Hand-over note after the visit to an ion implanter builder

They want to buy in the end station of their implanter: the chamber where a spinning disc of wafers meets the beam, the loading table, and the handling arm equipment between them. They need fifty a year. Today the beam waits while wafers are loaded, and that idle time is why they called us.

**Work**
- Eight 150 mm SEMI wafers a batch. An operator loads the next batch by hand, standing, while the last is implanted. Wafers lie 900 to 1,050 mm above the floor.
- Change of batch, from chamber opening to chamber shut: 90 s at most.
- Handling payload: 27 kg.

**Process**
- Disc at 953 rpm, scanned across the beam at 25.4 mm/s.
- The beam is fixed, 1,010 mm above the floor, 20 mm across, 800 W. The beamline ends in an ISO-F 63 flange.
- Wafers stay within 100 K of the cooling water.
- 5e-5 mbar with a gas load of 8e-3 mbar l/s.
- The beam may strike no steel or copper alloy. Its current is read during the implant.

**Site**
- Room, hoses included: 1,600 wide, 2,500 long, 2,000 high. Mass up to 850 kg.
- Services: 230 V and 1,600 W, air at 7 bar, water at 3 bar, nitrogen, rough vacuum, and helium from the implanter's compressor.
- No load may fall if power or air fails. Stops act on two channels.

**Cost and our shop**
This is a premium machine: a spoilt batch costs them more than a better part, but they will compare prices. We are a machine shop with a welding bay. Our large weldments come out within 3 mm and don't fit on our mills. Fifty a year won't pay for moulds or casting patterns.

The designer's answer:

**1. Two discs, so that the beam need not wait**

Loading during an implant needs a second disc. Eight sites at 44.25° on a 208 mm radius stand 157 mm apart, which clears 150 mm wafers. The wider gap left over takes a slot, through which the beam is read once a turn. The disc is bare 6061, 635 x 19.

**2. The chamber door folds down with its spindle**

The disc must stand upright in the beam and lie flat for the operator. Wrists on the arms could turn it, but each would add an axis and hold 27 kg sideways while it couples. Instead the door carries spindle, drive and disc, and folds through 90°. The arms then only lift and swing. The lowered spindle lies 705 mm behind the table's, which leaves 70 mm between the discs.

**3. Two arms that pass one over the other**

One arm would need a spare place and three carries. Each extra carry takes about 12 s, which brings the change to some 93 s. Two arms swap both discs in one carry.

- Posts stand 468 mm to either side; reach is 586 mm and swing 74°.
- The low arm lifts 25 mm. Its head top is then 42 + 100 + 25 = 167 mm above the disc level, so the high arm lifts 175. That leaves 8 mm. The disc settles 1.3 mm in the hooks; the rest is for bending and play.
- Both arms park at 45°, with the heads about 18 mm outside the table disc's rim. A spring-driven pin holds each there.

The stations are fixed, so air cylinders against stops do the work of servo axes. The chromed 50 mm post is also the lift cylinder's rod. With 27 kg and about 8 kg of head (343 N), the 45 x 3 steel arm tube sees 343 N x 0.419 m = 144 N m where its sleeve ends, or 37 MPa.

**4. A lock that needs no air to hold**

A central screw would need a turning tool in each head. I use three bronze jaws on a 45° cone, pushed out by links that pass centre by 1.5 mm. Six stacks of disc springs pull the disc down with 6 x 195 = 1,170 N. In the head, an annular piston trips the lock and swings three hooks under the disc's ring; an inner plunger shuts the lock again. The hooks' toes lie inboard of their pivots, so the load keeps them shut.

**5. Cooling without a water joint to break**

Water in the disc would mean parting a joint in the vacuum at every change. Instead the door's support, 480 mm across, carries water under the wafers in a 10 x 5 channel. At 4 l/min it runs at 1.3 m/s.

Spin dishes the disc, so the layer between them is soft silicone, 2 mm thick and slit so that it can bulge. Over about 98,500 mm² it costs 800 x 0.002 / (3 x 0.0985) = 5 K. Contact, pedestals and pads bring the wafers to an estimated 70 K over the water.

The support has two opposite windows, one for the beam and one for balance, and the lock grips at any angle. Two sensors therefore compare slot and windows, and the arm re-seats a disc that is over 2° out. This can add 35 s.

**6. The whole chamber scans**

A 150 mm wafer and a 20 mm beam need 170 mm; I give 200. A bellows at the beam port would have to shear by that much. The chamber slides instead, past a fixed plate with three polyethylene rings and two pumped grooves.

Air presses on 92,000 mm² with 9.3 kN. Two bearing strips take 6.2 kN of it, at 0.48 MPa, and keep a 1 mm gap. A DN 100 cryopump rides on the chamber.

**7. What each axis needs and has**

| Axis | Needs | Has |
|---|---|---|
| Lift | 56 kg (549 N) + 360 N friction | 3,063 mm² at 5 bar: 1,530 N |
| Swing | 15 N m friction, the rest accelerates | 29 N m |
| Door, lowered | about 540 N m | 630 N m, two 63 mm cylinders |
| Scan | 2,170 N weight + 820 N drag | 3,000 N |
| Spin | 1.5 kg m² to 953 rpm | 6 N m: 25 s |

During a scan the door cylinders carry 2 x 3,117 mm² x 0.33 MPa = 2,060 N, which leaves the screw 930 N. Twice the spin torque would halve the run-up, but take 1,200 W at the shaft out of 1,600 W. The spindle runs in a 7207 and a 7206 under an 800 N spring, behind a magnetic-fluid seal.

**8. Accuracy from loose plates, not from the frame**

The frame is welded box tube and can't be machined afterwards. Decks and column pads are faced loose, set on 4 mm of shims and screwed down through holes 6 mm oversize. Braces back the columns.

Door, chamber, slide plate and seal plate are aluminium. In steel their 45 litres would add 45 x 5.15 = 230 kg and break the mass limit.

**Making fifty a year**

- Plates and blocks: most are milled or routed from 6061. Sealing faces and bores are cut in few set-ups.
- Round parts: turned, with O-ring grooves in the same chucking where possible.
- Sheet, links and hooks: laser-cut; pin holes reamed in jigs.
- Frame: sawn tube, jig-drilled, welded, painted.
- Pinions hobbed, racks cut; both hardened.
- Belt cover: nylon powder printing, as its stepped shape would otherwise need a mould.
- Bought: motors, swing and door cylinders, lead screw, bearings, seals, valves, pump, sensors, safety controller and drives.

**Leads and hoses**

Three air tubes and a switch lead reach each head through a conduit and the hollow arm. Clips on bed, slide and door lead the door's lines in a bow past the hinge. Helium hoses hang in a loop that takes up the scan.

**Assembly and service**

1. Weld, paint and level the frame; shim decks and pads plumb.
2. Fit seal plate, beam tube and valves, then chamber, guides, pump and scan drive.
3. Build the door on a bench, pressure-test its water plate, then hinge it and pin its cylinders.
4. Fit electrics, loading spindle and table.
5. Hang the lift cylinders, add the swing units, then arms with tested heads.
6. Connect services; close the cabinet.

The graphite aperture is changed through the beam tube. A front hatch reaches the breaker, safety controller, driver board and air valves; for the drives above them the cabinet's front comes off.

**Check against the brief**

- Loading during implant: met. Wafer seats are centred 956 mm up and lean 7°, so wafers lie 947 to 967 mm up, within 900 to 1,050.
- Change in 90 s: 34 s of moves at rated speeds plus up to 35 s of alignment, about 70 s. To be tested.
- 27 kg: met for lift (909 of 1,530 N) and arm tube (37 MPa; even S235 bears 235). The lock's plunger gives 310 N against an estimated 250, to be tested.
- 953 rpm: motor sized for it. The columns' first mode is estimated at 8 Hz, so each run-up to 15.9 Hz passes through it. The shake there has to be worked out from the disc's imbalance, and the columns stiffened if it is too much. To be tested.
- 25.4 mm/s: met with the counterbalance; without it only 10 N remain.
- Beam height 1,010 mm and ISO-F 63: met.
- 100 K: 70 K estimated, close to 100 K if contact is poor. To be tested.
- Vacuum: 8e-3 / 290 l/s = 2.8e-5 mbar if the gas is water vapour. Air is pumped more slowly and would come close to 5e-5; if it goes over, the pump needs a wider spool and gate. To be tested.
- No steel in the beam: met. Each clamp's hinge pin shows through gaps of 0.3 mm beside its lugs, and in the Faraday cup two screw heads lie in the beam's path, so these pins and screws are of aluminium. At 953 rpm a clamp of about 0.12 kg pulls with some 280 N. Half of it, 4 mm outside each lug, bends the 4 mm pin to about 90 MPa, and 6061 bears 240. Whether the pins wear and shed particles on the wafers has to be tested.
- Current reading: provided, once a turn.
- Size: about 1,440 x 2,250 x 1,770 mm of 1,600 x 2,500 x 2,000, met.
- Mass: about 650 kg estimated, perhaps 740 once weighed, of 850; met.
- 230 V, 1,600 W: spin motor (120 V x 7 A) and 24 V supply (240 W) make 1,080 W; scan drive and losses have to be added. Total draw to be tested.
- Air, water, nitrogen, rough vacuum, helium: connections provided; the water's pressure drop is still to be worked out.
- Power failure: met, as check valves hold the lifts and the oil valve shuts without current, and the chamber can't drive back a scan screw of 35% efficiency. Air failure: met for the lifts by the same check valves, and for the door by a pressure switch, as without it the door would sink at a limited flow if air alone failed in mid-swing. The switch acts as a stop below 5.8 bar, where the cylinders still give 2 x 3,117 mm² x 0.58 MPa x 0.16 m = 578 N m against the 540 needed. It cuts the oil valve's current, so that the door stays where it is. It also stops the scan and lets a spring shut the beam gate, as the same cylinders carry the chamber and a beam that no longer travels would overheat the wafers. The gate isn't cooled against 800 W, so the buyer must be asked to cut the beam first. To be tested with the air shut off in mid-swing and in mid-scan.
- Two-channel stops: provided, to be validated.
- Price: not costed.

One more weak spot: swing play may set a disc down 2.7 mm off centre, and the chamfers catch 3 mm. That is too close: before release the chamfers must be deepened or the play reduced.

design.py (build123d, millimetres) builds the pieces and their assembly, and ends with product, the parts list, where each made piece names the folder of its shop programs. Its other words: bodies: what moves as one, the first standing still; joins: how the copies of a body hold; joints: a tree, each at 0 in the pose drawn; stops: copies that meet at the end of a range; loops: pins that close a linkage; couples: gears, screws, belts and cables; springs: their two ends; cables: drawn only; order: each copy with the way it comes from, and how far; show: about six seconds of the product at work; yearly: how many are made in a year; spec: the ratings, loads, sizes and flows of such a product; drives: what moves each axis; tools: tool points with their payload. Part 1 of 7:

FILE: design.py
"""Ion implanter end station: two-arm disc exchanger, loading table and scanning disc chamber."""
from collections import defaultdict
from contextlib import contextmanager
from functools import cache
from math import acos, asin, atan2, cos, degrees, hypot, pi, radians, sin, sqrt, tan

from build123d import *


UP, DOWN, LEFT, RIGHT, FRONT, BACK = (0, 0, 1), (0, 0, -1), (-1, 0, 0), (1, 0, 0), (0, -1, 0), (0, 1, 0)
LOW, HIGH = (Align.CENTER, Align.CENTER, Align.MIN), (Align.CENTER, Align.CENTER, Align.MAX)


def circle_of(count, radius, z, first=0):
    return [(radius * cos(radians(first + 360 * k / count)), radius * sin(radians(first + 360 * k / count)), z) for k in range(count)]


def grid_of(xs, ys, zs):
    return [(x, y, z) for x in xs for y in ys for z in zs]


def both(size, middle=0):
    return middle - size, middle + size


# ---- Fasteners and fits
PITCH = {3: 0.5, 4: 0.7, 5: 0.8, 6: 1, 8: 1.25, 10: 1.5, 12: 1.75}
CLEARANCE = {3: 3.4, 4: 4.5, 5: 5.5, 6: 6.6, 8: 9, 10: 11, 12: 13.5}
COUNTERBORE = {4: 8, 5: 10, 6: 11, 8: 15, 10: 18, 12: 20}
CAP_HEAD = {3: (5.5, 2.5), 4: (7, 3), 5: (8.5, 4), 6: (10, 5), 8: (13, 6), 10: (16, 8), 12: (18, 10)}  # head, key
BUTTON_HEAD = {3: (5.7, 1.65, 2), 4: (7.6, 2.2, 2.5), 5: (9.5, 2.75, 3), 6: (10.5, 3.3, 4)}  # head, height, key
SLIP, RUN, PILOT = 0.04, 0.1, 0.2  # play, on the diameter
PRESS, BUSH_GRIP, DOWEL_GRIP, RACE, JOURNAL = 0.03, 0.08, 0.02, 0.016, 0.01  # interference; RACE is an N7 seat's, JOURNAL a k5 journal's
CORD, GROOVE_W, GROOVE_H = 3, 3.8, 2.45  # O-ring cord and its groove
PORT_SEAL_W, PORT_SEAL_H = 2.4, 1.6  # the groove for a 2 mm cord under a vacuum fitting's collar
ELBOW_MOUTH = (28, 0, 14)  # of a vacuum elbow, from its seat
LEAD_IN = 0.5
FRAME_PLAY, SHIM_T = 3, 4  # the welded frame holds +-3: what is screwed to it has holes wider by so much all round, and its datums stand on shims
WIDE_WASHER, PANEL_WASHER, DECK_WASHER = (6.4, 17, 3), (5.5, 18, 2), (10.5, 25, 4)  # bore, outside, thickness

# ---- Frame and table
TUBE, TUBE_WALL, COLUMN, COLUMN_WALL = 50, 5, 80, 5
TABLE_W, TABLE_FRONT, TABLE_BACK, TABLE_Z, TABLE_T = 1300, -326, 275, 900, 12
RAIL_X, BASE_Z, SILL_Z = 620, 75, TABLE_Z - TABLE_T - TUBE / 2
LEG_YS, REAR_Y = (-297, 250, 1053), 1453
TAIL_Y, BRACE_LEAN = 2 * REAR_Y - LEG_YS[2], 32  # the base runs on behind the columns and carries their braces
BRACE_Y = TAIL_Y - 10
FRAME_FRONT = LEG_YS[0] - TUBE / 2
BASE_TOP, LEG_L = BASE_Z + TUBE / 2, SILL_Z - BASE_Z - TUBE
LEG_MID = BASE_TOP + LEG_L / 2
PANEL_ZS, PANEL_T, PANEL_R, CHASSIS_T = (-280, 0, 280), 1.5, 2, 6
PANEL_GAP, PANEL_SET = 4, 25  # the back panel is a tray, set in between the legs to clear the low arm's swing cylinder
PANEL_Y = TABLE_BACK + PANEL_T - PANEL_SET
FOOT_YS, FOOT_PLATE_T = (LEG_YS[0] + 15, 600, REAR_Y - 15, TAIL_Y - 15), 12
TABLE_SCREW_YS = (-200, -30, 170)
DECK_Z, DECK_T, DECK_X, DECK_BACK = 876, 12, 390, 490
BEARER_T, DECK_GAP, DECK_SCREWS = 10, 4, [(x, y, 0) for x, y in ((-100, -50), (-100, 115), (58, 115), (62, -56))]  # from the left post
BEARER_Z = DECK_Z - DECK_T - SHIM_T - BEARER_T
BED_T, BED_W = 12, 400
BED_Z = BASE_TOP + BED_T
UPRIGHT_X, UPRIGHT_TOP, UPRIGHT_HOLE_ZS = 550, 1770, (1735, 1662, 1098)
DUCT_ZS, SHIELD_ZS, MANIFOLD_ZS, SERVICE_XS = (950, 1450), (880, 1040), (825, 330, 200), (-46, 46, 80)
TANK_X, TANK_BOLTS, TANK_H = 335, 75, 720
STOP_AT, PENDANT_AT, PENDANT_BOLT_X = (-503, 143), (622, 35), -36
STOP_SCREWS = grid_of(both(28, STOP_AT[0]), [STOP_AT[1]], [0])
PENDANT_SCREWS = grid_of([PENDANT_AT[0] + PENDANT_BOLT_X], both(40, PENDANT_AT[1]), [0])
START_BUTTONS = grid_of([15], both(30), [55])
DOOR_STOP_X, DOOR_STOP_Y, DOOR_STOP_Z, DOOR_STOP_T, DOOR_STOP_HOLES = 150, 405, 843, 12, both(17)
SHELL_X, SHELL_Y = RAIL_X + TUBE / 2, FRAME_FRONT - PANEL_R  # the cabinet's inner faces
HATCH_W, HATCH_ZS, HATCH_LAP, MAIN_SWITCH_AT = 940, (120, 400), 20, (-545, 620)  # the service opening low in the front
HATCH_SCREWS = [(x, z) for x in both(HATCH_W / 2 + HATCH_LAP / 2) + both(160) for z in (HATCH_ZS[0] - HATCH_LAP / 2, HATCH_ZS[1] + HATCH_LAP / 2)]
FRONT_STOP_AT, RESET_AT = (560, 790), (500, 790)  # in the cabinet's front, outside the booth
HATCH_EARTH_AT, DISC_SWITCHES = (-430, 200), grid_of(both(140), [0], [0])  # the disc's slot can lie over one switch only
HELIUM_Z, HELIUM_XS, HELIUM_SCREWS = 600, both(45), grid_of(both(12), [0], [0])  # the cryopump's bulkhead behind the upright
UNION_L, UNION_SOCKET, SERVICE_TUBES = 22, 16, (((8, 12), (8, 12), (12, 8)), ((12, 12), (12, 12), (10, 10)), ((12, 12),) * 3)  # the tube below and above each line of each block

# ---- Disc and wafer sites; z = 0 is the disc's underside
DISC_Z, DISC_D, DISC_T, DISC_BORE = 921, 635, 19, 190
SITES, SITE_PITCH, SITE_R, SITE_Z, SITE_TILT, DISC_TURN = 8, 44.25, 208, 35, 7, 152
SITE_ANGLES = [180 + SITE_PITCH * (k - (SITES - 1) / 2) for k in range(SITES)]  # the beam slot lies on +x
SLOT_W, SLOT_FROM, SLOT_TO = 12, 114, 308
BALANCE_XS, BALANCE_W, BALANCE_H = (-305, -160), 45, 15  # a pocket underneath makes up for the slot and the gap between the sites, and is trimmed when the disc is balanced
WAFER_D, PAD_T, NOTCH_W, NOTCH_X = 150, 0.5, 20, 60
PAD_VENTS, PAD_VENT = [14 * k for k in range(-4, 5)], (0.9, 0.3)  # lines across each pad let the air out from behind the wafer: width, depth
CLAMP_Z, CLAMP_TOP = 1.25, 6  # pad, glue line and a wafer of 0.675 come to 1.25 at most: the clamp settles on the wafer's rim, and the spin presses the wafer on its pad
CLAMP_BORE, KNUCKLE_Z, CLAMP_PIN_X, CLAMP_PIN_Z, CLAMP_HEEL = 146, 13, -86, 8.5, 3.5
HOOD_XS, HOOD_W, HOOD_ZS = (-89.5, -77.8, -74), 25.4, (12.3, 14.3)  # keeps the beam off the clamp's spring, legs and all
CLAMP_OPENS = 157.8  # it then lies against the lifting ring
LUG_IN, LUG_OUT = 13, 22
CLAMP_COIL = (2.85, 0.8, 22)  # mean radius, wire, length
LEG_Y, LEG_HOLE = 10.4, (1.5, 2.8)
LEG_PLAY = (LEG_HOLE[0] - CLAMP_COIL[1]) / 2  # each leg lies against the side of its hole
SPRING_TIPS = ((CLAMP_COIL[0], -LEG_Y, -CLAMP_PIN_Z - 2.3), (HOOD_XS[1] - CLAMP_PIN_X + 2.3, LEG_Y, -CLAMP_COIL[0]))  # from the hinge pin: one leg is hooked in the pedestal, one in the clamp
CENTRING_PINS, CENTRING_D, CENTRING_SEAT, CENTRING_H = grid_of(both(59), both(50), [0]), 4, 4.5, 9.5
PEDESTAL_SCREWS, PEDESTAL_DOWEL = grid_of([252], both(38), [0]), (225, 0, 0)
RESTS, REST_H, REST_PIN = grid_of([293], both(73), [DISC_T]), 27, 8
RING_ID, RING_OD, RING_RECESS, LIP_Z, LIP_T = 170, 214, 184, 37, 4.5
RING_SCREWS, RING_SPACER = circle_of(6, 101.5, LIP_Z + LIP_T, 30), (4.2, 6, LIP_Z - DISC_T)  # the spacer: bore, outside, length
LOCK_SPRING, RING_TRAVEL = (6.2, 12, 4.2), 0.8  # a stack of disc springs on each spacer, as locked: 1,170 N in all; open, they lift the locking ring by its travel
SEAT = Pos(SITE_R, 0, SITE_Z) * Rot(0, -SITE_TILT, 0)

# ---- Disc supports, whose hub and toggle lock are alike on both spindles
SUPPORT_D, SUPPORT_Z, BASE_D, BASE_T, HUB_Z, NOSE_D, NOSE_Z = 230, -28, 220, 9, -49, 36, -39
LOCK_FLOOR, LOCK_TOP, KEEPER_T, LOCK_STROKE, JAWS, COLLAR_H = -10, 10, 5, 17.5, 3, 12
JAW_W, JAW_PIN_X, JAW_PIN_Z, JAW_BACK, JAW_WALL, JAW_SPRING_Z = 16, 50, -3, 78, 81, -4
LINK_L, LINK_T, PAST_CENTRE, HORN = 30, 6, 1.5, (9, 25)
LINK_BUSH, COLLAR_BUSH = (4, 5.5, LINK_T), (12, 14, 9)  # bore, outside, length; they run dry in the vacuum
JAW_UNDER, JAW_NOSE, CONE_FOOT = 3.2, 88.5, 3  # the ring's cone rises at 45 degrees from its bore
LOCK_LEAD_IN = 2  # on the support's pilot and on each jaw's nose: it guides a disc that is set down off centre
COLLAR_PIN_X, COLLAR_PIN_Z = JAW_PIN_X - sqrt(LINK_L**2 - PAST_CENTRE**2), JAW_PIN_Z - PAST_CENTRE
JAW_SPRING = dict(wire=0.7, outer=6, active_coils=7, free_length=20.5, fitted_length=13)
KEEPER_SCREWS = circle_of(6, 70, LOCK_TOP + KEEPER_T, 30)
COLD_PLATE_D, COLD_PLATE_Z, WINDOW_W = 480, -15, 40  # the door's support reaches out under the wafers; two windows, on +y and -y, pass the beam from the disc's slot
CHANNEL_R, CHANNEL_W, CHANNEL_H, CHANNEL_BEND, RETURN_X, WATER_SEAL_R = 200, 10, 5, 20, -12, 104
RISER_X, RISER_Y, FEED_W, CHANNEL_LID = 48, 84, 7, (13, 1.5)  # where the water rises from the hub, the width of its ways there, and the lids' width and thickness
COOLING_RING = (266, 478, 2)  # bore, outside, thickness: soft, so that it follows the disc as the spin dishes it
RING_SLITS, SLIT_PITCH, SLIT_W, SLIT_FROM = 41, 4, 2, 139  # in each half: they let the silicone bulge, and the air in under a disc that is lifted off
LOADING_RING = (192, 228, 0.5)  # bore, outside, thickness
LIFTERS, LIFTER_L, LIFTER_Z = circle_of(6, 105, 0, 30), 16, -0.5  # spring plungers in the door's support raise a disc that isn't locked by 1.2
LOAD_PLATE_Z, LOAD_PLATE_T, LOAD_FLANGE_T = -66, 10, 10
LOAD_SCREWS = circle_of(4, 48, LOAD_PLATE_Z - LOAD_PLATE_T, 45)
LOAD_BEARING_ZS = (-71, -126)
FLOAT = 0.5  # end room of a bearing ring that slides in its seat

# ---- Arms
ARM_R, SWING, SWING_PARKED = 586, 74, 45  # parked, the heads are clear of the table's clamps and of the scanning door
POST_X, POST_Y = ARM_R * cos(radians(SWING / 2)), ARM_R * sin(radians(SWING / 2))
SPIN_INDEX = DISC_TURN - SWING - 90  # the door's spindle stands so that a window lies under the slot of the disc that comes from the table
HIGH_LIFT, LOW_LIFT, HIGH_PARKED = 175, 25, 152  # the last 23 take the high disc over the low head
HANG = 42  # a lowered head stands this far above the disc's underside
HEAD_D, HEAD_H, BAND_H, TUBE_Z, FACET_X, FACET_ANGLE = 226, 100, 25, 37, 20, 9
FACET = Pos(FACET_X, 0, HEAD_H) * Rot(0, FACET_ANGLE, 0)
ARM_Z = DISC_Z + HANG + TUBE_Z
POST_D, POST_L, ARM_D, ARM_WALL, SLEEVE_D = 50, 765, 45, 3, 52
ELBOW_D, ELBOW_TOP, ELBOW_BOTTOM, SOCKET_D, SOCKET_X, ELBOW_BLEND, CAP_T = 82, 42, -74, 68, 112, 6, 6
SLEEVE_X, SLEEVE_L, HOSE_X, COLLAR_L = 70, 97, 57, 22
ELBOW_LUG = (11, 24, 64)  # proud, wide, long
SLEEVE_SCREWS = ((82, -1), (101, 1))  # x, and below or above: they push the sleeve the way that the load does
SETTING = 2  # the arm's height and reach can be set by so much either way
CONDUIT_D, CONDUIT_BORE, CONDUIT_ZS, CONDUIT_BEND, CONDUIT_MOUTH = 16, 14, (22, 36, 50), 16, 34  # the conduit's elbow: its stud's tip, its seat and its mouth's axis
CAP_SCREWS = grid_of([0], both(33), [ELBOW_TOP + CAP_T])
KEY_W, KEY_H, KEY_L, KEY_SEAT, KEY_WAY, KEY_Z = 14, 9, 70, 5.5, 3.8, -58  # DIN 6885, below the post's top
POST_Z = ARM_Z + ELBOW_TOP - SETTING - POST_L
WIPER_D, WIPER_T = 100, 8
WIPER_SCREWS = circle_of(3, 41, WIPER_T)
DECK_HOSE, DECK_HOSE_D = (-50, 105), 30  # from the left post
HOSE_LOOPS = {"high": ((-560, 415, 1075), (-565, 450, 1150), (-530, 460, 1185), (-405, 440, 1190)),
              "low": ((520, 480, 930), (465, 680, 1045), (360, 540, 1075), (345, 440, 1035))}  # the high disc passes over the low loop
# lift cylinder
LIFT_BORE, BARREL_WALL, END_D, END_T, END_SPIGOT, PISTON_L, BUSH_D, BUSH_L = 80, 5, 130, 50, 10, 40, 56, 30
BARREL_L = HIGH_LIFT + PISTON_L + 2 * END_SPIGOT
TOP_END_Z = DECK_Z - DECK_T - END_T
LOW_END_Z = TOP_END_Z - BARREL_L
PISTON_Z = LOW_END_Z + END_SPIGOT
PISTON_GROOVES, BAND_W, ROD_SEAL_Z, END_SEAL_Z, END_PORT_Z = (5, 31), 11, -8, 3, -14
THRUST_WASHER = (51, 60, 4)  # bore, outside, thickness
TIE_RODS, TIE_ROD_L = circle_of(4, 55, 0, 45), 373
BRACKET_T, GUIDE_AT, GUIDE_D, GUIDE_L = 12, (-86, -26), 25, 260
BRACKET_Z = LOW_END_Z - END_T - BRACKET_T
# swing actuator
MODULE, TEETH, FACE_W, JOURNAL_D, GEAR_Z, PINION_FLOOR = 2, 40, 24, 64, 21, 11
PITCH_R, BACKLASH, PRESSURE, ROOT_R = MODULE * TEETH / 2, 0.05, radians(20), 0.3 * MODULE
CASE_Z, CASE_H, CASE_FLOOR, LID_T, CASE_XS, CASE_YS = POST_Z - PINION_FLOOR, 48, 18, 12, (-110, 88), (-56, 72)
RACK_TEETH, RACK_BACK, RACK_ROD_Y, RACK_ROD_Z = 14, 60, 51, 29
RACK_L, RACK_THROW = RACK_TEETH * pi * MODULE, PITCH_R * radians(SWING / 2)
LID_SCREWS = [(x, y, CASE_H + LID_T) for x, y in ((-98, 20), (-45, -45), (76, -44), (66, 18))]
NOSE_L, NOSE_OUT, THIN_NUT = 22, 8, 5  # the swing cylinder's threaded nose sets one station, the shock absorber the other
PARK_PIN_D, PARK_STROKE, PARK_TIP_Z = 8, 7, CASE_FLOOR - 1  # a shot pin under the case holds the rack at the parking place
PARK_X = PITCH_R * radians(SWING_PARKED - SWING / 2)
POST_DOWELS = grid_of([0], both(16), [0])
# head; z = 0 is its underside
HOOK_STROKE, PLUNGER_STROKE, PLUNGER_PUSH, HOOKS = 12, 33, 30.5, 3  # the plunger has shut the lock before its stroke ends
HOOK_T, HOOK_PIVOT, HOOK_TIP = 8, (90, 22), (-41, -24)  # tip from the pivot, hook engaged
HOOK_SWING = degrees(asin(-HOOK_TIP[1] / hypot(*HOOK_TIP)) - asin((-HOOK_TIP[1] - HOOK_STROKE) / hypot(*HOOK_TIP)))
HEAD_PILOT = (RING_ID - 0.6, 9, 4.5)  # diameter, depth and lead-in: it centres the head in the disc's ring, whatever play the swing has
PISTON_D, NECK_D, CORE_D, PLUNGER_D, BARREL_D = 96, 80, 56, 40, 120
BARREL_TOP, FLANGE_TOP, LID_TOP, NECK_Z, SPRING_Z, TIP_Z = 62, 74, 88, 17, 8, -11.5
BARREL_SCREW_R, WEB_Z, LIP_TOP = 54, 19, 36
NECK_SEAL_Z, PISTON_SEAL_Z, PLUNGER_SEAL_Z, FACE_SEAL_H = 28, 55, 66, 1.2
LID_SCREWS_HEAD, FOOT_SCREWS = circle_of(4, 28, LID_TOP, 45), circle_of(3, 34, -11, 60)
COVER_SCREWS = circle_of(3, 107.5, 0, 30)
TOP_SCREWS, BAND_SCREW_ANGLE = grid_of([0], both(90), [HEAD_H]), -30
KEEPER_SCREWS_HEAD, HOOK_RING_T = grid_of([HOOK_PIVOT[0]], both(12.5), [BAND_H + 2]), 4
SHOE_XS, SHOE_W, SHOE_Z, SHOE_STOP, SHOE_SET_XS = (-150, -78), 56, 8, -86, (-143, -132, -121)
ARM_L = ARM_R + SHOE_STOP - SLEEVE_X
SHOE_SCREWS = grid_of((-104, -91), both(19), [0])
PLUNGER_SPRING = dict(wire=2.2, outer=36, active_coils=4, free_length=82, fitted_length=54)
HEAD_PORTS = ((0, BARREL_D / 2, 38), (0, -BARREL_D / 2, 68), (0, 35, 81))  # hooks in, hooks out, plunger
HEAD_SPOT, END_SPOT = (10, 0.6), (20, 1.2)  # spot faces for the fittings' sealing rings, on the heads and on the lifts: diameter, depth
HEAD_SEATS = [(x, y - HEAD_SPOT[1] * y / abs(y), z) for x, y, z in HEAD_PORTS]
HOOK_MAGNET, PLUNGER_MAGNET, HEAD_SWITCH_L = (88, 94, 3), (12, 3), 25
HOOK_SWITCHES, LID_SWITCH_Z = ((30, 50.5), (-30, 50.5 - HOOK_STROKE)), 81.5  # angle and height: hooks in, hooks out

# ---- Door and chamber, about the disc on the drive spindle: z along the beam's axis, +y down toward the hinge
DOOR_Y, DOOR_Z, DOOR_D, DOOR_T, DOOR_GAP, DOOR_RECESS = 1200, 1316, 720, 40, 18, 21
FACE = -DOOR_GAP - DOOR_T
DISC_Y = DOOR_Y - FACE
HINGE_Y = (2 * POST_Y + DOOR_Z + DISC_Y - DISC_Z) / 2  # so that the lowered spindle stands under the heads
HINGE_Z = HINGE_Y - DISC_Y + DISC_Z
HINGE, ROD_PIVOT = (DOOR_Z - HINGE_Z, HINGE_Y - DISC_Y), (316, -178)
DOOR_SEAL_R, DOOR_CORD, DOOR_GROOVE = 343, 7, (8.4, 6)  # a soft cord: 230 N m brings it to bear all round, and the vacuum does the rest
BEAM_SLOT, MASK_Y = (92, 322, 40), 310  # from, to, width; in the door the slot ends short of the disc's rim
CAVITY_D, CAVITY_Z, CHAMBER_Z, SLIDE_T, SLIDE_W, SLIDE_YS, SCAN = 652, 60, 84, 25, 300, (-224, 676), 200
IMPLANT, OVERRUN = (-13, -183), 5  # the beam turns just off the wafers, short of the disc's rim and its steel rings; beyond the scan's ends stand buffers
SLIDE_Z = CHAMBER_Z + SLIDE_T
CHAMBER_SCREWS = grid_of(both(125), (-150, -10, 130, 270), [SLIDE_Z])
RIB_X, RIB_T, ARM_FOOT_X, ARM_FOOT_T, PIVOT_D, EYE_W = 78, 19.5, 140, 14, 16, 21
ARM_SCREWS = grid_of([125], (156, 238, 320), [FACE - ARM_FOOT_T])
ARM_DOWELS = grid_of([RIB_X + RIB_T / 2], (170, 310), [FACE])
LUG_T, LUG_FOOT_L, LUG_FOOT_T, LUG_SCREW_YS = 30, 160, 20, both(64, HINGE[0])
LUG_X = RIB_X - 0.25 - LUG_T / 2
LUG_SCREWS = grid_of(both(LUG_X), LUG_SCREW_YS, [CHAMBER_Z - LUG_FOOT_T])
LUG_DOWELS, LUG_SHIM = grid_of(both(LUG_X), both(30, HINGE[0]), [CHAMBER_Z]), 1  # the shims are picked so that the door lies flat on the chamber
RAM_X, RAM_FOOT, RAM_D, RAM_STROKE = RIB_X + RIB_T + 0.5 + EYE_W / 2, (1062, 190), 76, 290
RAM_REAR, RAM_CAP, RAM_CLOSED = 32, 45, 190 + RAM_STROKE + 64  # ISO 15552, 63 bore, with swivel flange and rod eye: 544 to 834 between the pins
RAM_L, RAM_ROD_L, NEAR_SHUT_Z = RAM_REAR + 121 + RAM_STROKE, RAM_CLOSED - RAM_REAR - RAM_CAP, 344
RAM_SLOT = (34, 6)  # the switch slot along the barrel: its floor and width
OIL_VALVE_Y, OIL_VALVE_H = 1075, 50
OIL_VALVE_SCREWS = grid_of(both(30), both(35), [OIL_VALVE_H])
RAM_FOOT_SCREWS = grid_of([-30], both(24), [16])
CUP_W, CUP_YS, CUP_DEPTH, CUP_WALL, CUP_LID_T = 136, (70, 352), 196, 20, 12
CUP_MID, CUP_L = sum(CUP_YS) / 2, CUP_YS[1] - CUP_YS[0]
CUP_SCREWS, CUP_LID_SCREWS = grid_of(both(54), both(86, CUP_MID) + (CUP_MID,), [-DOOR_GAP]), grid_of(both(61), both(122, CUP_MID) + (CUP_MID,), [0])
CUP_SEALS = ((125, CUP_L - 11, 9), (104, CUP_L - 32, 16))  # door side and lid side: width, length, corner
CUP_LID_Z = FACE - CUP_DEPTH - CUP_LID_T
FEEDTHROUGHS = grid_of(both(26), [CUP_YS[1] - 42], [CUP_LID_Z])
CUP_POST_YS, CUP_H, CUP_POST_L, SUPPRESSOR_GAP = both(70, CUP_MID), 100, 50, 16
SUPPRESSOR_POSTS = grid_of(both(33), both(80, CUP_MID), [FACE])
PORT_AT, PORT_D, PORT_T = (243, 70), 100, 12
PORT_SCREWS = circle_of(4, 42, -PORT_T, 45)
DOOR_FITTINGS = [(x, y, FACE) for x, y in ((-132, -65), (247, -29), (183, 245), (-183, 245))]  # the index sensor faces the support, the gap sensor the disc beyond it; the others are plugged
STRIKER_SCREWS, STRIKER_T, SWITCH_Y = grid_of([0], (-348, -323), [FACE - 10]), 10, -402
SWITCH_SEAT, VENT_AT = 3 - DOOR_D / 2, (175, -255, CHAMBER_Z)
SWITCH_SCREWS = grid_of([0], [SWITCH_SEAT - 4], (30, 62))
# high-vacuum pump and gauge, on the chamber's back above the slide plate
PUMP_AT, GAUGE_PORT, PUMP_TURN = (0, -287, CHAMBER_Z), Pos(-140, -267, CHAMBER_Z) * Rot(0, 0, 90), 225  # the gate's actuator hangs down to the left
PUMP_BORE, PUMP_FLANGE, PUMP_SEAL_R, PUMP_SCREWS = 100, (165, 12), 54.5, circle_of(8, 72.5, 0, 22.5)  # ISO-F 100
SPOOL_L, SPOOL_D, SPOOL_FLAT, PUMP_GATE_T = 160, 114, 60, 70  # the spool carries the gate past the guides and the columns
SPOOL_SCREWS = [p for p in PUMP_SCREWS if abs(p[1]) < SPOOL_FLAT - 10]
KF_BORE, KF_RECESS, KF_FLANGE, KF_WEB, KF_TAPER = 38, (41.2, 2.5), (55, 3), 3.9, 15  # ISO-KF 40
KF_CLAMP, KF_SCREWS = (75, 12), circle_of(6, 31, 0, 30)  # its bulkhead clamp
# spindle drive
HOUSING_Z, HOUSING_D, SEAL_Z, BELT_PLATE_T, BELT_CENTRES, BELT_Z, BELT_W = -448, 100, -91, 12, 154.85, -484, 16
HOUSING_SCREWS, PLATE_SCREWS = circle_of(6, 50, -DOOR_GAP - DOOR_RECESS), circle_of(4, 41, HOUSING_Z - BELT_PLATE_T, 45)
REAR_BEARING_Z, PRELOAD_H, BRUSH_Z = HOUSING_Z + FLOAT, 4, -380
SPINDLE_D = 34.8  # between the bearings: the 7207 slides over it, and its square end is the 7206's shoulder
SEAL_SLEEVE, SLEEVE_SEAL_ZS, DRIVE_PIN_Z = (50, SEAL_Z + FLOAT, HUB_Z - FLOAT), (-84, -64), -56  # the rotary seal's turning sleeve: outside, from, to
SLEEVE_COLLAR, WELD_ROOM = (58, -57), 5  # its collar, outside and from, stands over the spindle's weld
MOTOR_SCREWS = [(x, y - BELT_CENTRES, z) for x, y, z in circle_of(4, 45, HOUSING_Z - BELT_PLATE_T, 45)]
PULLEY_KEY_Z, CARTRIDGE_SEAL_Z, MOTOR_SLIDE = -466, 25, (-2, 6)  # the motor slides out to tension the belt, and in to free it
PULLEY_TEETH, BELT_PITCH, NUT_Z, SPINDLE_END, UNION_Z, PILLAR_Y = (60, 24), 5, -486, -498, -515, 62
COVER_R, COVER_WALL, COVER_ZS, COVER_STEP_YS, COVER_TAPER, COVER_SEAM_R = 78, 3, (-550, -608), (-140, -107), 10, 60
BELT_COVER_SCREWS = grid_of([COVER_R], (-15, 15 - BELT_CENTRES), [HOUSING_Z - BELT_PLATE_T / 2])
UNION_SCREWS, UNION_PORTS = grid_of(both(14), [20], [UNION_Z + 3]), ((-1, -40), (1, -58))
WATER_HOLES = grid_of(both(48), [40], [HOUSING_Z])
# sliding seal, guides and scan drive
BEAM_Y, SEAL_GAP, SEAL_PLATE_T, SEAL_PLATE_W, SEAL_PLATE_L = 306, 1, 30, 540, 580
SEAL_FRONT = SLIDE_Z + SEAL_GAP
SEAL_BACK = SEAL_FRONT + SEAL_PLATE_T
SEAL_RADII, SEAL_STRAIGHT, WEAR_W, WEAR_T, WEAR_GROOVE, WEAR_CORD = (50, 70, 90), 370, 6, 4, 7.6, 5.33  # soft cords at 14%: 3.1 kN on the rings, 450 N of drag
STRIP_X, STRIP, STRIP_R = 102.5, (12, 540, 4), 2.5  # the air presses the slide on with 9.3 kN: two bearing strips take the other 6.2 kN at 0.48 MPa and keep the gap, with 370 N of drag
PUMP_RADII, PUMP_GROOVE = (60, 80), (8, 6)  # grooves between the rings, wide and deep
APERTURE, APERTURE_SEAT, APERTURE_NECK, APERTURE_T = 24, (60, 16), 32, 6  # the beam's hole is in a graphite insert, which is changed through the beam tube
APERTURE_SCREWS = grid_of(both(23), [0], [SEAL_PLATE_T - APERTURE_SEAT[1]])
COLUMN_X, COLUMN_PAD_W, COLUMN_PAD_T, PAD_Y = 120, 60, 12, DISC_Y + SEAL_BACK
COLUMN_Y, COLUMN_TOP = PAD_Y + COLUMN_PAD_T + SHIM_T + COLUMN / 2, 1300
PAD_SCREW_ZS, PAD_SHIM, PAD_WASHER_T = (255, 360, 810, 1050, 1210), 50, 6  # through the columns, with square shims and washers
SLEEVE_TUBE = (16.1, 21.3)  # DN 15 pipe round each of these screws keeps it from crushing the column: bore, outside
BRACE_L = (BRACE_Y - COLUMN_Y - COLUMN / 2) / sin(radians(BRACE_LEAN))
COLUMN_SCREWS = grid_of(both(COLUMN_X), (-240, -80, 80, 240), [11])
SHAFT_X, SHAFT_Z, SHAFT_D, BAR_T, BAR_SEAT = 215, SEAL_BACK + 38, 40, 25, 5
BAR_YS, BAR_SCREW_XS = (SLIDE_YS[0] + BAR_T / 2, SLIDE_YS[1] - BAR_T / 2), (-135, -85, 85, 135)
SHAFT_L = BAR_YS[1] - BAR_YS[0] - BAR_T + 2 * BAR_SEAT
SLOT_SEAL, FLOOD_Z = (204, 30), 98  # the O-ring round the beam slot: straight, radius
BLOCK_YS, BLOCK_SCREWS, BLOCK_DOWELS = both(245), grid_of(both(40), both(25), [0]), grid_of(both(40), [0], [0])
BUFFERS, BUFFER_H, BUFFER_POST_L = grid_of(both(180), [14], [0]), 10, 40
BEAM_TUBE_L, BEAM_TUBE_SCREWS, VALVE_SCREWS, VALVE_FLANGE_T = 230, circle_of(6, 72.5, 16, 30), circle_of(4, 55, 0, 45), 12  # ISO-F 63, the grooved form, at the valve
TUBE_SEAL_R, NECK_FROM, FLOOD_FLAT = 39.5, 172, 58
SIDE_PORT_X, SIDE_PORT_Z = 54, 135  # for the roughing valve
SIDE_PORT = Plane(origin=(SIDE_PORT_X, 0, SIDE_PORT_Z), x_dir=UP, z_dir=RIGHT).location
PUMP_PORTS = [(0, side * (SEAL_STRAIGHT / 2 + radius), 0) for side, radius in zip((1, -1), PUMP_RADII)]
SCREW_Y, SCREW_LEAD, SCREW_TOP, NUT_BLOCK_H = 1298, 5, 705, 60
NUT_BLOCK_Z = DOOR_Z - SLIDE_YS[1]
NUT_BLOCK_SCREWS, NUT_SCREWS = grid_of(both(33), [0], (30, 50)), circle_of(4, 25.5, -12, 45)
NUT_BLOCK_BOLTS = [(x, SLIDE_YS[1] - z, CHAMBER_Z) for x, _, z in NUT_BLOCK_SCREWS]
DRIVE_PLATE_T, THRUST_Z, THRUST_H, SHELF_Z, SHELF_T = 20, 372, 36, 280, 20
DRIVE_PLATE_Y = PAD_Y - DRIVE_PLATE_T
THRUST_PAIR, THRUST_PROUD, THRUST_CAP_T, THRUST_SCREWS = 24, 0.2, 4, circle_of(4, 30, 0, 45)
DRIVE_PLATE_SCREWS, SHELF_SCREW_XS = grid_of(both(COLUMN_X), [DRIVE_PLATE_Y], (285, 395)), (-42, 0, 42)
COUPLING_Z, COUPLING_SCREW_ZS = SHELF_Z + 28, (9, 39)
STEPPER_FLANGE = 12.5
STEPPER_SCREWS = grid_of(both(44.45), both(44.45), [-STEPPER_FLANGE])  # NEMA 42
SCAN_SWITCH_X, SCAN_SWITCH_ZS = 60, (DOOR_Z - BAR_YS[1] + 5, DOOR_Z - SLIDE_YS[1] - SCAN)  # home and lower limit: they see the lower guide bar
# cable clips and earth screws, on the bed plate, the slide plate and the door
CLIP_D, CLIP_T, CLIP_LOOP = 19, 1.5, (18, 0, 11.5)
BED_CLIPS, SLIDE_CLIPS, DOOR_CLIPS = grid_of(both(165), [1130], [BED_Z]), grid_of(both(120), [560], [CHAMBER_Z]), grid_of(both(185), [170], [FACE])
SLIDE_EARTH, DOOR_EARTH, FRAME_EARTH, TABLE_EARTH = (-120, 500, CHAMBER_Z), (-170, 125, FACE), (-70, -200, 0), (-300, -200, 0)

# ---- Electrical chassis in the cabinet, facing the hatch: each unit's xs, z, width, height, depth
CHASSIS_Y, CHASSIS_NOTCH = LEG_YS[1] - TUBE / 2 - CHASSIS_T, (585, 235)
UNITS = {"Circuit breaker": ((-430,), 320, 72, 90, 70), "Safety controller": ((-310,), 320, 100, 100, 115), "Valve manifold": ((270,), 320, 400, 80, 70), "Earth bar": ((-430,), 440, 195, 40, 25),
         "Pressure switch": ((450,), 440, 40, 60, 50),
         "Power supply": ((-470,), 610, 115, 200, 60), "Safety contactor": ((-330, -240), 610, 55, 100, 105), "Servo amplifier": ((-90,), 610, 130, 200, 90), "Stepper driver": ((90,), 610, 100, 170, 70)}
BOARD_AT, BOARD_W, BOARD_H, BOARD_T, STANDOFF_L = (-80, 330), 220, 140, 1.6, 8
BOARD_PLUGS = {"supply": (-93, 60), "safety": (-76, 60), "table": (-57, 60), "door switches": (-34, 60), "vacuum switches": (-11, 60), "high switches": (12, 60), "low switches": (38, 60),
               "head switches": (64, 60), "sequencer inputs": (0, 28), "drives": (84, 28), "valves": (-5, 6), "vent": (92, 0), "slow door": (92, -20), "sequencer outputs": (-5, -54)}
BOARD_HOLES = grid_of(both(BOARD_W / 2 - 5), both(BOARD_H / 2 - 5), [0]) + grid_of([0], both(38), [0])
GROMMET_XS, GROMMET_Z, GROMMET_D, SOCKET_XS = (-300, -100, 100, 300), 180, 70, {"Mains inlet": -530, "Signal socket": -430}
EARTH_AT, PANEL_EARTH_AT, LUG_WASHER = (-555, 300), (-560, 130), 1.5


# ---------------------------------------------------------------- features
def section(points, edge=LEAD_IN):
    """Half section of a turned piece from (radius, z) corners. Square outer corners get a lead-in chamfer; a third value sets its size."""
    turn = sum(a[0] * b[1] - b[0] * a[1] for a, b in zip(points, [*points[1:], points[0]]))
    corners = []
    for before, corner, after in zip([points[-1], *points], points, [*points[1:], points[0]]):
        here, size = Vector(corner[:2]), corner[2] if len(corner) > 2 else edge
        back, on = Vector(before[:2]) - here, Vector(after[:2]) - here
        if size and here.X and abs(back.dot(on)) < 1e-6 and on.cross(back).Z * turn > 0 and min(back.length, on.length) > size + 0.35:
            corners += [here + back.normalized() * size, here + on.normalized() * size]
        else:
            corners.append(here)
    return Plane.XZ * Face(Wire.make_polygon(corners))


def groove(radius, root, z_from, z_to):
    return [(radius, z_from, 0), (root, z_from), (root, z_to), (radius, z_to, 0)]


def sleeve(bore, outside, z_from, z_to, edge=LEAD_IN):
    return section([(bore / 2, z_from), (outside / 2, z_from), (outside / 2, z_to), (bore / 2, z_to)], edge)


def outline(points, plane=Plane.XY):
    """A flat outline from (x, y) or (x, y, corner radius)."""
    with BuildSketch() as sketch:
        with BuildLine():
            Polyline(*[p[:2] for p in points], close=True)
        make_face()
        for x, y, radius in (p for p in points if len(p) > 2):
            fillet(sketch.vertices().sort_by_distance((x, y, 0))[0], radius)
    face = sketch.face()
    return plane * (face if face.normal_at().Z > 0 else -face)


def mirrored(half):
    """Completes an outline about the x axis."""
    return [*half, *[(p[0], -p[1], *p[2:]) for p in reversed(half)]]


def racetrack(straight, radius, width, z, y=0):
    """A band of this width round an oval that runs along y."""
    with BuildSketch() as sketch:
        SlotCenterToCenter(straight, 2 * radius + width, rotation=90)
        SlotCenterToCenter(straight, 2 * radius - width, rotation=90, mode=Mode.SUBTRACT)
    return Pos(0, y, z) * sketch.face()


def face_groove(place, radius, width=GROOVE_W, depth=GROOVE_H):
    """An O-ring groove with both its walls, in the face at the place, whose z points out of the piece."""
    extrude(place * (Face(Wire.make_circle(radius + width / 2)) - Face(Wire.make_circle(radius - width / 2))), depth, dir=-Plane(place).z_dir, mode=Mode.SUBTRACT)


def frame_line(width, length, radius, band, z):
    """A band round a rectangle with round corners."""
    with BuildSketch() as sketch:
        RectangleRounded(width + band, length + band, radius + band / 2)
        RectangleRounded(width - band, length - band, radius - band / 2, mode=Mode.SUBTRACT)
    return Pos(0, CUP_MID, z) * sketch.face()


def box_section(plane, size=TUBE, wall=TUBE_WALL):
    with BuildSketch() as sketch:
        RectangleRounded(size, size, 1.5 * wall)
        RectangleRounded(size - 2 * wall, size - 2 * wall, 0.5 * wall, mode=Mode.SUBTRACT)
    return plane * sketch.face()


def block(xs, ys, zs, radius=0, mode=Mode.ADD):
    """A box between limits, its upright edges rounded."""
    extrude(outline([(x, y, radius)[: 3 if radius else 2] for x, y in ((xs[0], ys[0]), (xs[1], ys[0]), (xs[1], ys[1]), (xs[0], ys[1]))], Plane.XY.offset(zs[0])), zs[1] - zs[0], mode=mode)


def facing(point, way):
    """A place at the point whose -z runs along the way."""
    return Plane(origin=point, x_dir=BACK if abs(way[0]) > 0.9 else RIGHT, z_dir=-Vector(way)).location


def drill(points, way, steps):
    """Holes from the points along the way; steps are (diameter, depth) corners of the hole's wall."""
    cutter = Solid.revolve(section([(0, 0), *[(d / 2, -depth) for d, depth in steps], (0, -steps[-1][1])], 0), 360, Axis.Z)
    add([facing(p, way) * cutter for p in points], mode=Mode.SUBTRACT)


class Hole(list):
    """The corners of a hole's wall, with its thread (size, pitch) or its H7 fit."""

    def __init__(self, wall, thread=None, fit=False):
        super().__init__(wall)
        self.thread, self.fit = thread, fit


def plain(d, depth):
    return Hole([(d, 0), (d, depth)])


def reamed(d, depth):
    return Hole(plain(d, depth), fit=True)


def dowelled(d, depth):
    return reamed(d - DOWEL_GRIP, depth)


def bored(d, depth, beyond=()):
    return Hole([(d + 2 * LEAD_IN, 0), (d, LEAD_IN), (d, depth), *beyond], fit=True)


def threaded(size, depth, pitch=None):
    return Hole(plain(size, depth), (size, pitch or PITCH[size]))


def clear(size, depth):
    return plain(CLEARANCE[size], depth)


def tapped(size, depth, pitch=None, passage=None, room=2.5):
    """A blind thread with its core hole, which runs on for room pitches, and a passage (diameter, depth) beyond it."""
    pitch = pitch or PITCH[size]
    core, end = round(size - pitch + 0.001, 1), depth + room * pitch
    return Hole([*plain(size, depth), (core, depth), (core, end), *([(passage[0], end), passage] if passage else [])], (size, pitch))


def oversize(size, depth):
    """For a screw that goes into the welded frame, or through it."""
    return plain(size + 2 * FRAME_PLAY, depth)


def spot_faced(d, seat, hole):
    """The hole, under a flat seat."""
    return Hole([*plain(d, seat), *[(size, seat + depth) for size, depth in hole]], hole.thread)


def kf_port(place, depth):
    """ISO-KF 40 for a centring ring and a bulkhead clamp, in the face at the place, whose z points out of the piece."""
    inward = tuple(-Plane(place).z_dir)
    drill(placed(place, [(0, 0, 0)]), inward, spot_faced(*KF_RECESS, plain(KF_BORE, depth - KF_RECESS[1])))
    drill(placed(place, KF_SCREWS), inward, tapped(5, 12))


def sunk(size, depth):
    head = 2.24 * size
    return Hole([(head, 0), (CLEARANCE[size], (head - CLEARANCE[size]) / 2), (CLEARANCE[size], depth)])


def sunk_thread(size, depth):
    """A blind thread under a countersink."""
    head, thread = 2.24 * size, tapped(size, depth)
    return Hole([(head, 0), (size, (head - size) / 2), *thread[1:]], thread.thread)


def counterbored(size, seat, depth):
    return Hole([*plain(COUNTERBORE[size], seat), (CLEARANCE[size], seat), (CLEARANCE[size], depth)])


def at_z(points, z):
    return [(p[0], p[1], z) for p in points]


def placed(place, points):
    return [tuple((place * Pos(p)).position) for p in points]


def moved(points, x=0, y=0, z=0):
    return [(p[0] + x, p[1] + y, p[2] + z) for p in points]


def turned_by(points, angle):
    return [tuple(Vector(p).rotate(Axis.Z, angle)) for p in points]


def thirds(count=3):
    return [360 * k / count for k in range(count)]


# ---------------------------------------------------------------- frame, table and cabinet
@cache
def make_base_rail():
    with BuildPart() as p:
        extrude(box_section(Plane.ZX.offset(FRAME_FRONT)), TAIL_Y - LEG_YS[0] + TUBE)
        drill(grid_of([0], FOOT_YS, [-TUBE / 2]), UP, plain(14, TUBE_WALL))  # for the feet's studs
    return p.part


@cache
def make_sill():
    with BuildPart() as p:
        extrude(box_section(Plane.ZX.offset(FRAME_FRONT)), LEG_YS[2] - LEG_YS[0] + TUBE)
        drill(grid_of([0], TABLE_SCREW_YS, [TUBE / 2]), DOWN, oversize(5, TUBE))
    return p.part


@cache
def make_cross_rail():
    with BuildPart() as p:
        extrude(box_section(Plane.YZ), RAIL_X - TUBE / 2, both=True)
    return p.part


@cache
def make_rear_rail():
    with BuildPart() as p:
        add(make_cross_rail())
        drill(grid_of(both(TANK_BOLTS, TANK_X), [0], [TUBE / 2]), DOWN, clear(8, TUBE))
    return p.part

@cache
def make_stringer():
    """Runs under a column, from one cross rail to the next."""
    with BuildPart() as p:
        extrude(box_section(Plane.ZX), (TAIL_Y - REAR_Y - TUBE) / 2, both=True)
    return p.part


@cache
def make_brace():
    """From its foot on the base to the back of a column."""
    lean = radians(BRACE_LEAN)
    with BuildPart() as p:
        extrude(box_section(Plane.XY.offset(-TUBE)), BRACE_L + 3 * TUBE)
        split(bisect_by=Plane((0, 0, 0), z_dir=(0, sin(lean), cos(lean))))
        split(bisect_by=Plane((0, 0, BRACE_L), z_dir=(0, cos(lean), -sin(lean))))
    return p.part


@cache
def make_leg():
    with BuildPart() as p:
        extrude(box_section(Plane.XY), LEG_L / 2, both=True)
    return p.part


@cache
def make_cabinet_leg():
    with BuildPart() as p:
        add(make_leg())
        drill(grid_of([TUBE / 2], [0], PANEL_ZS), LEFT, threaded(5, TUBE_WALL))  # for the panels
        drill(grid_of([0], [TUBE / 2], PANEL_ZS), FRONT, threaded(5, TUBE_WALL))
        drill(grid_of([0], [-TUBE / 2], PANEL_ZS), BACK, threaded(5, TUBE_WALL))  # for the chassis
    return p.part


@cache
def make_column():
    """z is the height above the floor."""
    with BuildPart() as p:
        extrude(box_section(Plane.XY.offset(BED_Z), COLUMN, COLUMN_WALL), COLUMN_TOP - BED_Z)
        drill(grid_of([0], [COLUMN / 2], PAD_SCREW_ZS), FRONT, plain(SLEEVE_TUBE[1] + 0.2, COLUMN))
    return p.part


@cache
def make_column_sleeve():
    """Welded into both walls, and dressed flush."""
    with BuildPart() as p:
        with BuildSketch():
            Circle(SLEEVE_TUBE[1] / 2)
            Circle(SLEEVE_TUBE[0] / 2, mode=Mode.SUBTRACT)
        extrude(amount=COLUMN)
    return p.part


def column_pad(switch_zs):
    """Carries the seal plate and the scan drive; both pads are shimmed into one plumb plane. y is the height, and each ear holds a scan switch."""
    heights = [DOOR_Z - BEAM_Y - y for x, y, _ in COLUMN_SCREWS if x > 0] + [z for x, _, z in DRIVE_PLATE_SCREWS if x > 0] + [*PAD_SCREW_ZS]
    half, low, x = COLUMN_PAD_W / 2, PAD_SCREW_ZS[0] - PAD_SHIM / 2, SCAN_SWITCH_X - COLUMN_X
    ears = [corner for z in switch_zs for corner in ((-half, z + 18, 6), (x - 18, z + 18, 10), (x - 18, z - 18, 10), (-half, z - 18, 6))]
    with BuildPart() as p:
        extrude(outline([(half, low, 3), (half, COLUMN_TOP - 10, 3), (-half, COLUMN_TOP - 10, 3), *ears, (-half, low, 3)]), COLUMN_PAD_T)
        drill(grid_of([0], heights, [COLUMN_PAD_T]), DOWN, threaded(10, COLUMN_PAD_T))
        for z in switch_zs:
            drill([(x, z, COLUMN_PAD_T)], DOWN, threaded(12, COLUMN_PAD_T, 1))
    return p.part


@cache
def make_column_pad():
    return column_pad(SCAN_SWITCH_ZS)


@cache
def make_plain_column_pad():
    return column_pad(())


@cache
def make_door_stop():
    """Carries a screw that levels the lowered door, and the switch that reports it."""
    with BuildPart() as p:
        extrude(outline([(-35, TABLE_BACK), (35, TABLE_BACK), (35, DOOR_STOP_Y + 20, 10), (-35, DOOR_STOP_Y + 20, 10)]), DOOR_STOP_T)
        for x, pitch in zip(DOOR_STOP_HOLES, (PITCH[12], 1)):
            drill([(x, DOOR_STOP_Y, 0)], UP, threaded(12, DOOR_STOP_T, pitch))
    return p.part


@cache
def make_upright():
    """Carries the water and cable services; z is the height above the floor."""
    with BuildPart() as p:
        extrude(box_section(Plane.XY.offset(BASE_TOP)), UPRIGHT_TOP - BASE_TOP)
        drill(grid_of([0], [-TUBE / 2], UPRIGHT_HOLE_ZS), BACK, plain(14, TUBE_WALL))
        drill(grid_of(both(12), [-TUBE / 2], MANIFOLD_ZS), BACK, threaded(5, TUBE_WALL))
        drill(grid_of([0], [TUBE / 2], SHIELD_ZS), FRONT, threaded(5, TUBE_WALL))
        drill(moved(HELIUM_SCREWS, y=TUBE / 2, z=HELIUM_Z), FRONT, threaded(5, TUBE_WALL))
        drill(grid_of([-TUBE / 2], [0], DUCT_ZS), RIGHT, threaded(5, TUBE_WALL))
    return p.part


@cache
def make_foot_plate():
    with BuildPart() as p:
        block(both(17), both(30), (0, FOOT_PLATE_T), 4)
        drill([(0, 0, 0)], UP, threaded(12, FOOT_PLATE_T))
    return p.part


@cache
def make_bed_plate():
    with BuildPart() as p:
        block(both(BED_W / 2), (LEG_YS[2] - 35, COLUMN_Y + COLUMN / 2 + 8), (0, BED_T), 10)
        block(both(110), (1140, 1360), (0, BED_T), 30, Mode.SUBTRACT)
        drill([(s * (RIB_X + RIB_T + x), RAM_FOOT[0] + y, 0) for s in (-1, 1) for x, y, _ in RAM_FOOT_SCREWS], UP, threaded(8, BED_T))
        drill(at_z(BED_CLIPS + moved(OIL_VALVE_SCREWS, y=OIL_VALVE_Y), 0), UP, threaded(6, BED_T))
    return p.part


def deck_plate(gap, thickness):
    block((POST_X - RAIL_X + TUBE / 2 + gap, POST_X - DECK_X), (TABLE_BACK - POST_Y + gap, DECK_BACK - POST_Y), (0, thickness), 3)


@cache
def make_deck_bearer():
    """Welded into the corner of sill and cross rail, about the left post; turned over it is the right one"""
    with BuildPart() as p:
        deck_plate(0, BEARER_T)
        drill([(0, 0, 0)], UP, oversize(END_D, BEARER_T))
        drill([(*DECK_HOSE, 0)], UP, plain(DECK_HOSE_D + 10, BEARER_T))
        drill(DECK_SCREWS, UP, oversize(10, BEARER_T))
    return p.part


@cache
def make_deck():
    """The left deck, about its post; turned over it is the right one. It is shimmed on its bearer until the post stands plumb."""
    with BuildPart() as p:
        deck_plate(DECK_GAP, DECK_T)
        drill([(0, 0, 0)], UP, plain(POST_D + 3, DECK_T))
        drill([(*DECK_HOSE, 0)], UP, plain(DECK_HOSE_D, DECK_T))
        drill(TIE_RODS, UP, threaded(8, DECK_T))
        drill(at_z(WIPER_SCREWS, 0), UP, threaded(5, DECK_T))
        drill(DECK_SCREWS, UP, threaded(10, DECK_T))
    return p.part


@cache
def make_spindle_plate():
    """The loading spindle is shimmed plumb on it, and its wide holes let it be set on the arcs of both heads."""
    with BuildPart() as p:
        block(both(100), (LEG_YS[0] + TUBE / 2, LEG_YS[1] - TUBE / 2), (0, LOAD_PLATE_T), 2)
        drill([(0, 0, 0)], UP, plain(72 + 2 * SETTING, LOAD_PLATE_T))
        drill(at_z(LOAD_SCREWS, 0), UP, plain(6.5 + 2 * SETTING, LOAD_PLATE_T))
        drill([FRAME_EARTH], UP, threaded(5, LOAD_PLATE_T))
    return p.part


@cache
def make_table_top():
    with BuildPart() as p:
        block(both(TABLE_W / 2), (TABLE_FRONT, TABLE_BACK), (0, TABLE_T), 3)
        drill([(0, 0, 0)], UP, plain(SUPPORT_D + 6, TABLE_T))
        drill(grid_of(both(RAIL_X), TABLE_SCREW_YS, [0]) + [TABLE_EARTH], UP, tapped(5, 8.7, room=1.75))
        drill(STOP_SCREWS + PENDANT_SCREWS, UP, clear(4, TABLE_T))
        drill([(*STOP_AT, 0), (PENDANT_AT[0] + PENDANT_BOLT_X, PENDANT_AT[1], 0)], UP, plain(12, TABLE_T))  # leads
        drill(DISC_SWITCHES, UP, threaded(12, TABLE_T, 1))
    return p.part


@cache
def make_cabinet_shell():
    """Front and sides in one folded sheet."""
    with BuildPart() as p:
        x, y, r = SHELL_X + PANEL_T, SHELL_Y - PANEL_T, PANEL_R + PANEL_T
        extrude(outline([(-x, TABLE_BACK), (-x, y, r), (x, y, r), (x, TABLE_BACK), (SHELL_X, TABLE_BACK), (SHELL_X, SHELL_Y, PANEL_R),
                         (-SHELL_X, SHELL_Y, PANEL_R), (-SHELL_X, TABLE_BACK)]), LEG_L / 2 + TUBE - 2, both=True)
        drill(grid_of([-x], LEG_YS[:2], PANEL_ZS), RIGHT, oversize(5, 2 * x))
        with BuildSketch(Plane.XZ.offset(-SHELL_Y)):
            with Locations((0, sum(HATCH_ZS) / 2 - LEG_MID)):
                RectangleRounded(HATCH_W, HATCH_ZS[1] - HATCH_ZS[0], 10)
        extrude(amount=PANEL_T, mode=Mode.SUBTRACT)
        for spots, d in (([PANEL_EARTH_AT], 5), (HATCH_SCREWS, 6.4), ([MAIN_SWITCH_AT, FRONT_STOP_AT, RESET_AT], 22.5)):
            drill([(x, y, z - LEG_MID) for x, z in spots], BACK, plain(d, PANEL_T))
    return p.part


@cache
def make_hatch():
    """Behind it lie the breaker, the safety controller, the board and the air regulators; x and y are x and the height"""
    with BuildPart() as p:
        block(both(HATCH_W / 2 + HATCH_LAP), (HATCH_ZS[0] - HATCH_LAP, HATCH_ZS[1] + HATCH_LAP), (0, PANEL_T), 6)
        drill(at_z(HATCH_SCREWS, 0), UP, clear(5, PANEL_T))
        drill(at_z([HATCH_EARTH_AT], 0), UP, plain(5, PANEL_T))
    return p.part


@cache
def make_back_panel():
    """A tray whose flanges lie on the legs; x and y are the cabinet's x and height, and z = 0 is the outside of its floor."""
    wall, edge, inner, outer = RAIL_X - TUBE / 2 - PANEL_GAP, SHELL_X - PANEL_GAP, PANEL_R, PANEL_R + PANEL_T
    half = [(wall, PANEL_T, outer), (wall, PANEL_T - PANEL_SET, inner), (edge, PANEL_T - PANEL_SET), (edge, -PANEL_SET), (wall - PANEL_T, -PANEL_SET, outer), (wall - PANEL_T, 0, inner)]
    with BuildPart() as p:
        extrude(outline([*half, *[(-x, *rest) for x, *rest in reversed(half)]], Plane.XZ), LEG_L / 2 - PANEL_GAP, both=True)
        drill(grid_of(both(RAIL_X), PANEL_ZS, [-PANEL_SET]), UP, oversize(5, PANEL_T))
        drill(grid_of(GROMMET_XS, [GROMMET_Z - LEG_MID], [0]), UP, plain(GROMMET_D, PANEL_T))
        for x in SOCKET_XS.values():
            drill([(x, GROMMET_Z - LEG_MID, 0)], UP, plain(40, PANEL_T))
            drill(grid_of(both(28, x), [GROMMET_Z - LEG_MID], [0]), UP, clear(4, PANEL_T))
        drill([(PANEL_EARTH_AT[0], PANEL_EARTH_AT[1] - LEG_MID, 0)], UP, plain(5, PANEL_T))
        with BuildSketch():
            with Locations((0, 180)), GridLocations(20, 90, 16, 2):
                SlotOverall(70, 8, rotation=90)  # vents
        extrude(amount=PANEL_T, mode=Mode.SUBTRACT)
    return p.part


def unit_screws(name):
    xs, z, _, height, _ = UNITS[name]
    return [(x, z + side * (height / 2 + 7)) for x in xs for side in (-1, 1)]


@cache
def make_chassis():
    """The electrical mounting plate; x and y are the cabinet's x and height."""
    with BuildPart() as p:
        x, y, notch = SHELL_X - 8, PANEL_ZS[2] + 20, CHASSIS_NOTCH[1] - LEG_MID  # the leads pass under it to the grommets
        half = [(CHASSIS_NOTCH[0], notch, 10), (CHASSIS_NOTCH[0], -y, 5), (x, -y, 5), (x, y, 5)]
        extrude(outline([*half, *[(-x, *rest) for x, *rest in reversed(half)]]), CHASSIS_T)
        drill(grid_of(both(RAIL_X), PANEL_ZS, [0]), UP, oversize(5, CHASSIS_T))
        drill([(x, z - LEG_MID, 0) for name in UNITS for x, z in unit_screws(name)], UP, threaded(4, CHASSIS_T))
        drill([(EARTH_AT[0], EARTH_AT[1] - LEG_MID, 0)], UP, threaded(5, CHASSIS_T))
        drill(moved(BOARD_HOLES, BOARD_AT[0], BOARD_AT[1] - LEG_MID), UP, threaded(3, CHASSIS_T))
    return p.part


@cache
def make_driver_board():
    with BuildPart() as p:
        block(both(BOARD_W / 2), both(BOARD_H / 2), (0, BOARD_T))
        drill(BOARD_HOLES, UP, plain(3.2, BOARD_T))
    return p.part


@cache
def make_shield():
    """X-ray shield beside the chamber; x from the upright, y the height."""
    with BuildPart() as p:
        extrude(outline([(22, 830, 4), (22, 1085, 4), (-125, 1135, 4), (-165, 1025, 20), (-165, 830, 4)]), 3)
        drill(grid_of([0], SHIELD_ZS, [0]), UP, clear(5, 3))
    return p.part


@cache
def make_service_block():
    """Three lines pass straight through it."""
    with BuildPart() as p:
        block((-62, 100), both(20), (0, 30), 4)
        drill(grid_of(both(12), [0], [30]), DOWN, counterbored(5, 5.5, 30))
        for y, way in ((20, FRONT), (-20, BACK)):
            drill(grid_of(SERVICE_XS, [y], [15]), way, tapped(12, 11, 1.5, (8, 21)))
    return p.part


# ---------------------------------------------------------------- disc
def at_sites(points):
    return [p for angle in SITE_ANGLES for p in turned_by(points, angle)]


@cache
def make_disc():
    with BuildPart() as p:
        revolve(section([(DISC_BORE / 2, 0, 0), (DISC_D / 2, 0, 3), (DISC_D / 2, DISC_T, 3), (DISC_BORE / 2, DISC_T)]), Axis.Z)
        with BuildSketch():
            with Locations(((SLOT_FROM + SLOT_TO) / 2, 0)):
                SlotOverall(SLOT_TO - SLOT_FROM, SLOT_W)
        extrude(amount=DISC_T, mode=Mode.SUBTRACT)
        block(BALANCE_XS, both(BALANCE_W / 2), (0, BALANCE_H), 12, Mode.SUBTRACT)
        drill(at_sites(PEDESTAL_SCREWS), UP, sunk(6, DISC_T))
        drill(at_sites([PEDESTAL_DOWEL]), UP, dowelled(8, DISC_T))
        drill(at_sites(at_z(RESTS, 0)), UP, reamed(REST_PIN, DISC_T))
        drill(at_z(RING_SCREWS, DISC_T), DOWN, tapped(4, 10))
    return p.part


@cache
def make_locking_ring():
    """The lock's jaws bear on its cone. It slides in the disc, and draws it down through the disc springs under its flange."""
    with BuildPart() as p:
        inner, body, flange, top = RING_ID / 2, (DISC_BORE - RUN) / 2, DISC_T + LOCK_SPRING[2], LIP_Z - RING_TRAVEL
        revolve(section([(inner, 0, 1), (body, 0), (body, flange), (RING_OD / 2, flange, 0), (RING_OD / 2, top), (RING_RECESS / 2, top),
                         (RING_RECESS / 2, CONE_FOOT + RING_RECESS / 2 - inner), (inner, CONE_FOOT)]), Axis.Z)
        drill(at_z(RING_SCREWS, top), DOWN, plain(RING_SPACER[1] + 0.5, top - flange))
    return p.part


@cache
def make_lifting_ring():
    """The head's hooks catch under its lip."""
    with BuildPart() as p:
        revolve(sleeve(RING_ID, RING_OD, LIP_Z, LIP_Z + LIP_T), Axis.Z)
        drill(RING_SCREWS, DOWN, sunk(4, LIP_T))
    return p.part


def site_edge(x):
    """Half the width of a site at x from the disc's centre."""
    return x * tan(radians(SITE_PITCH / 2)) - 1
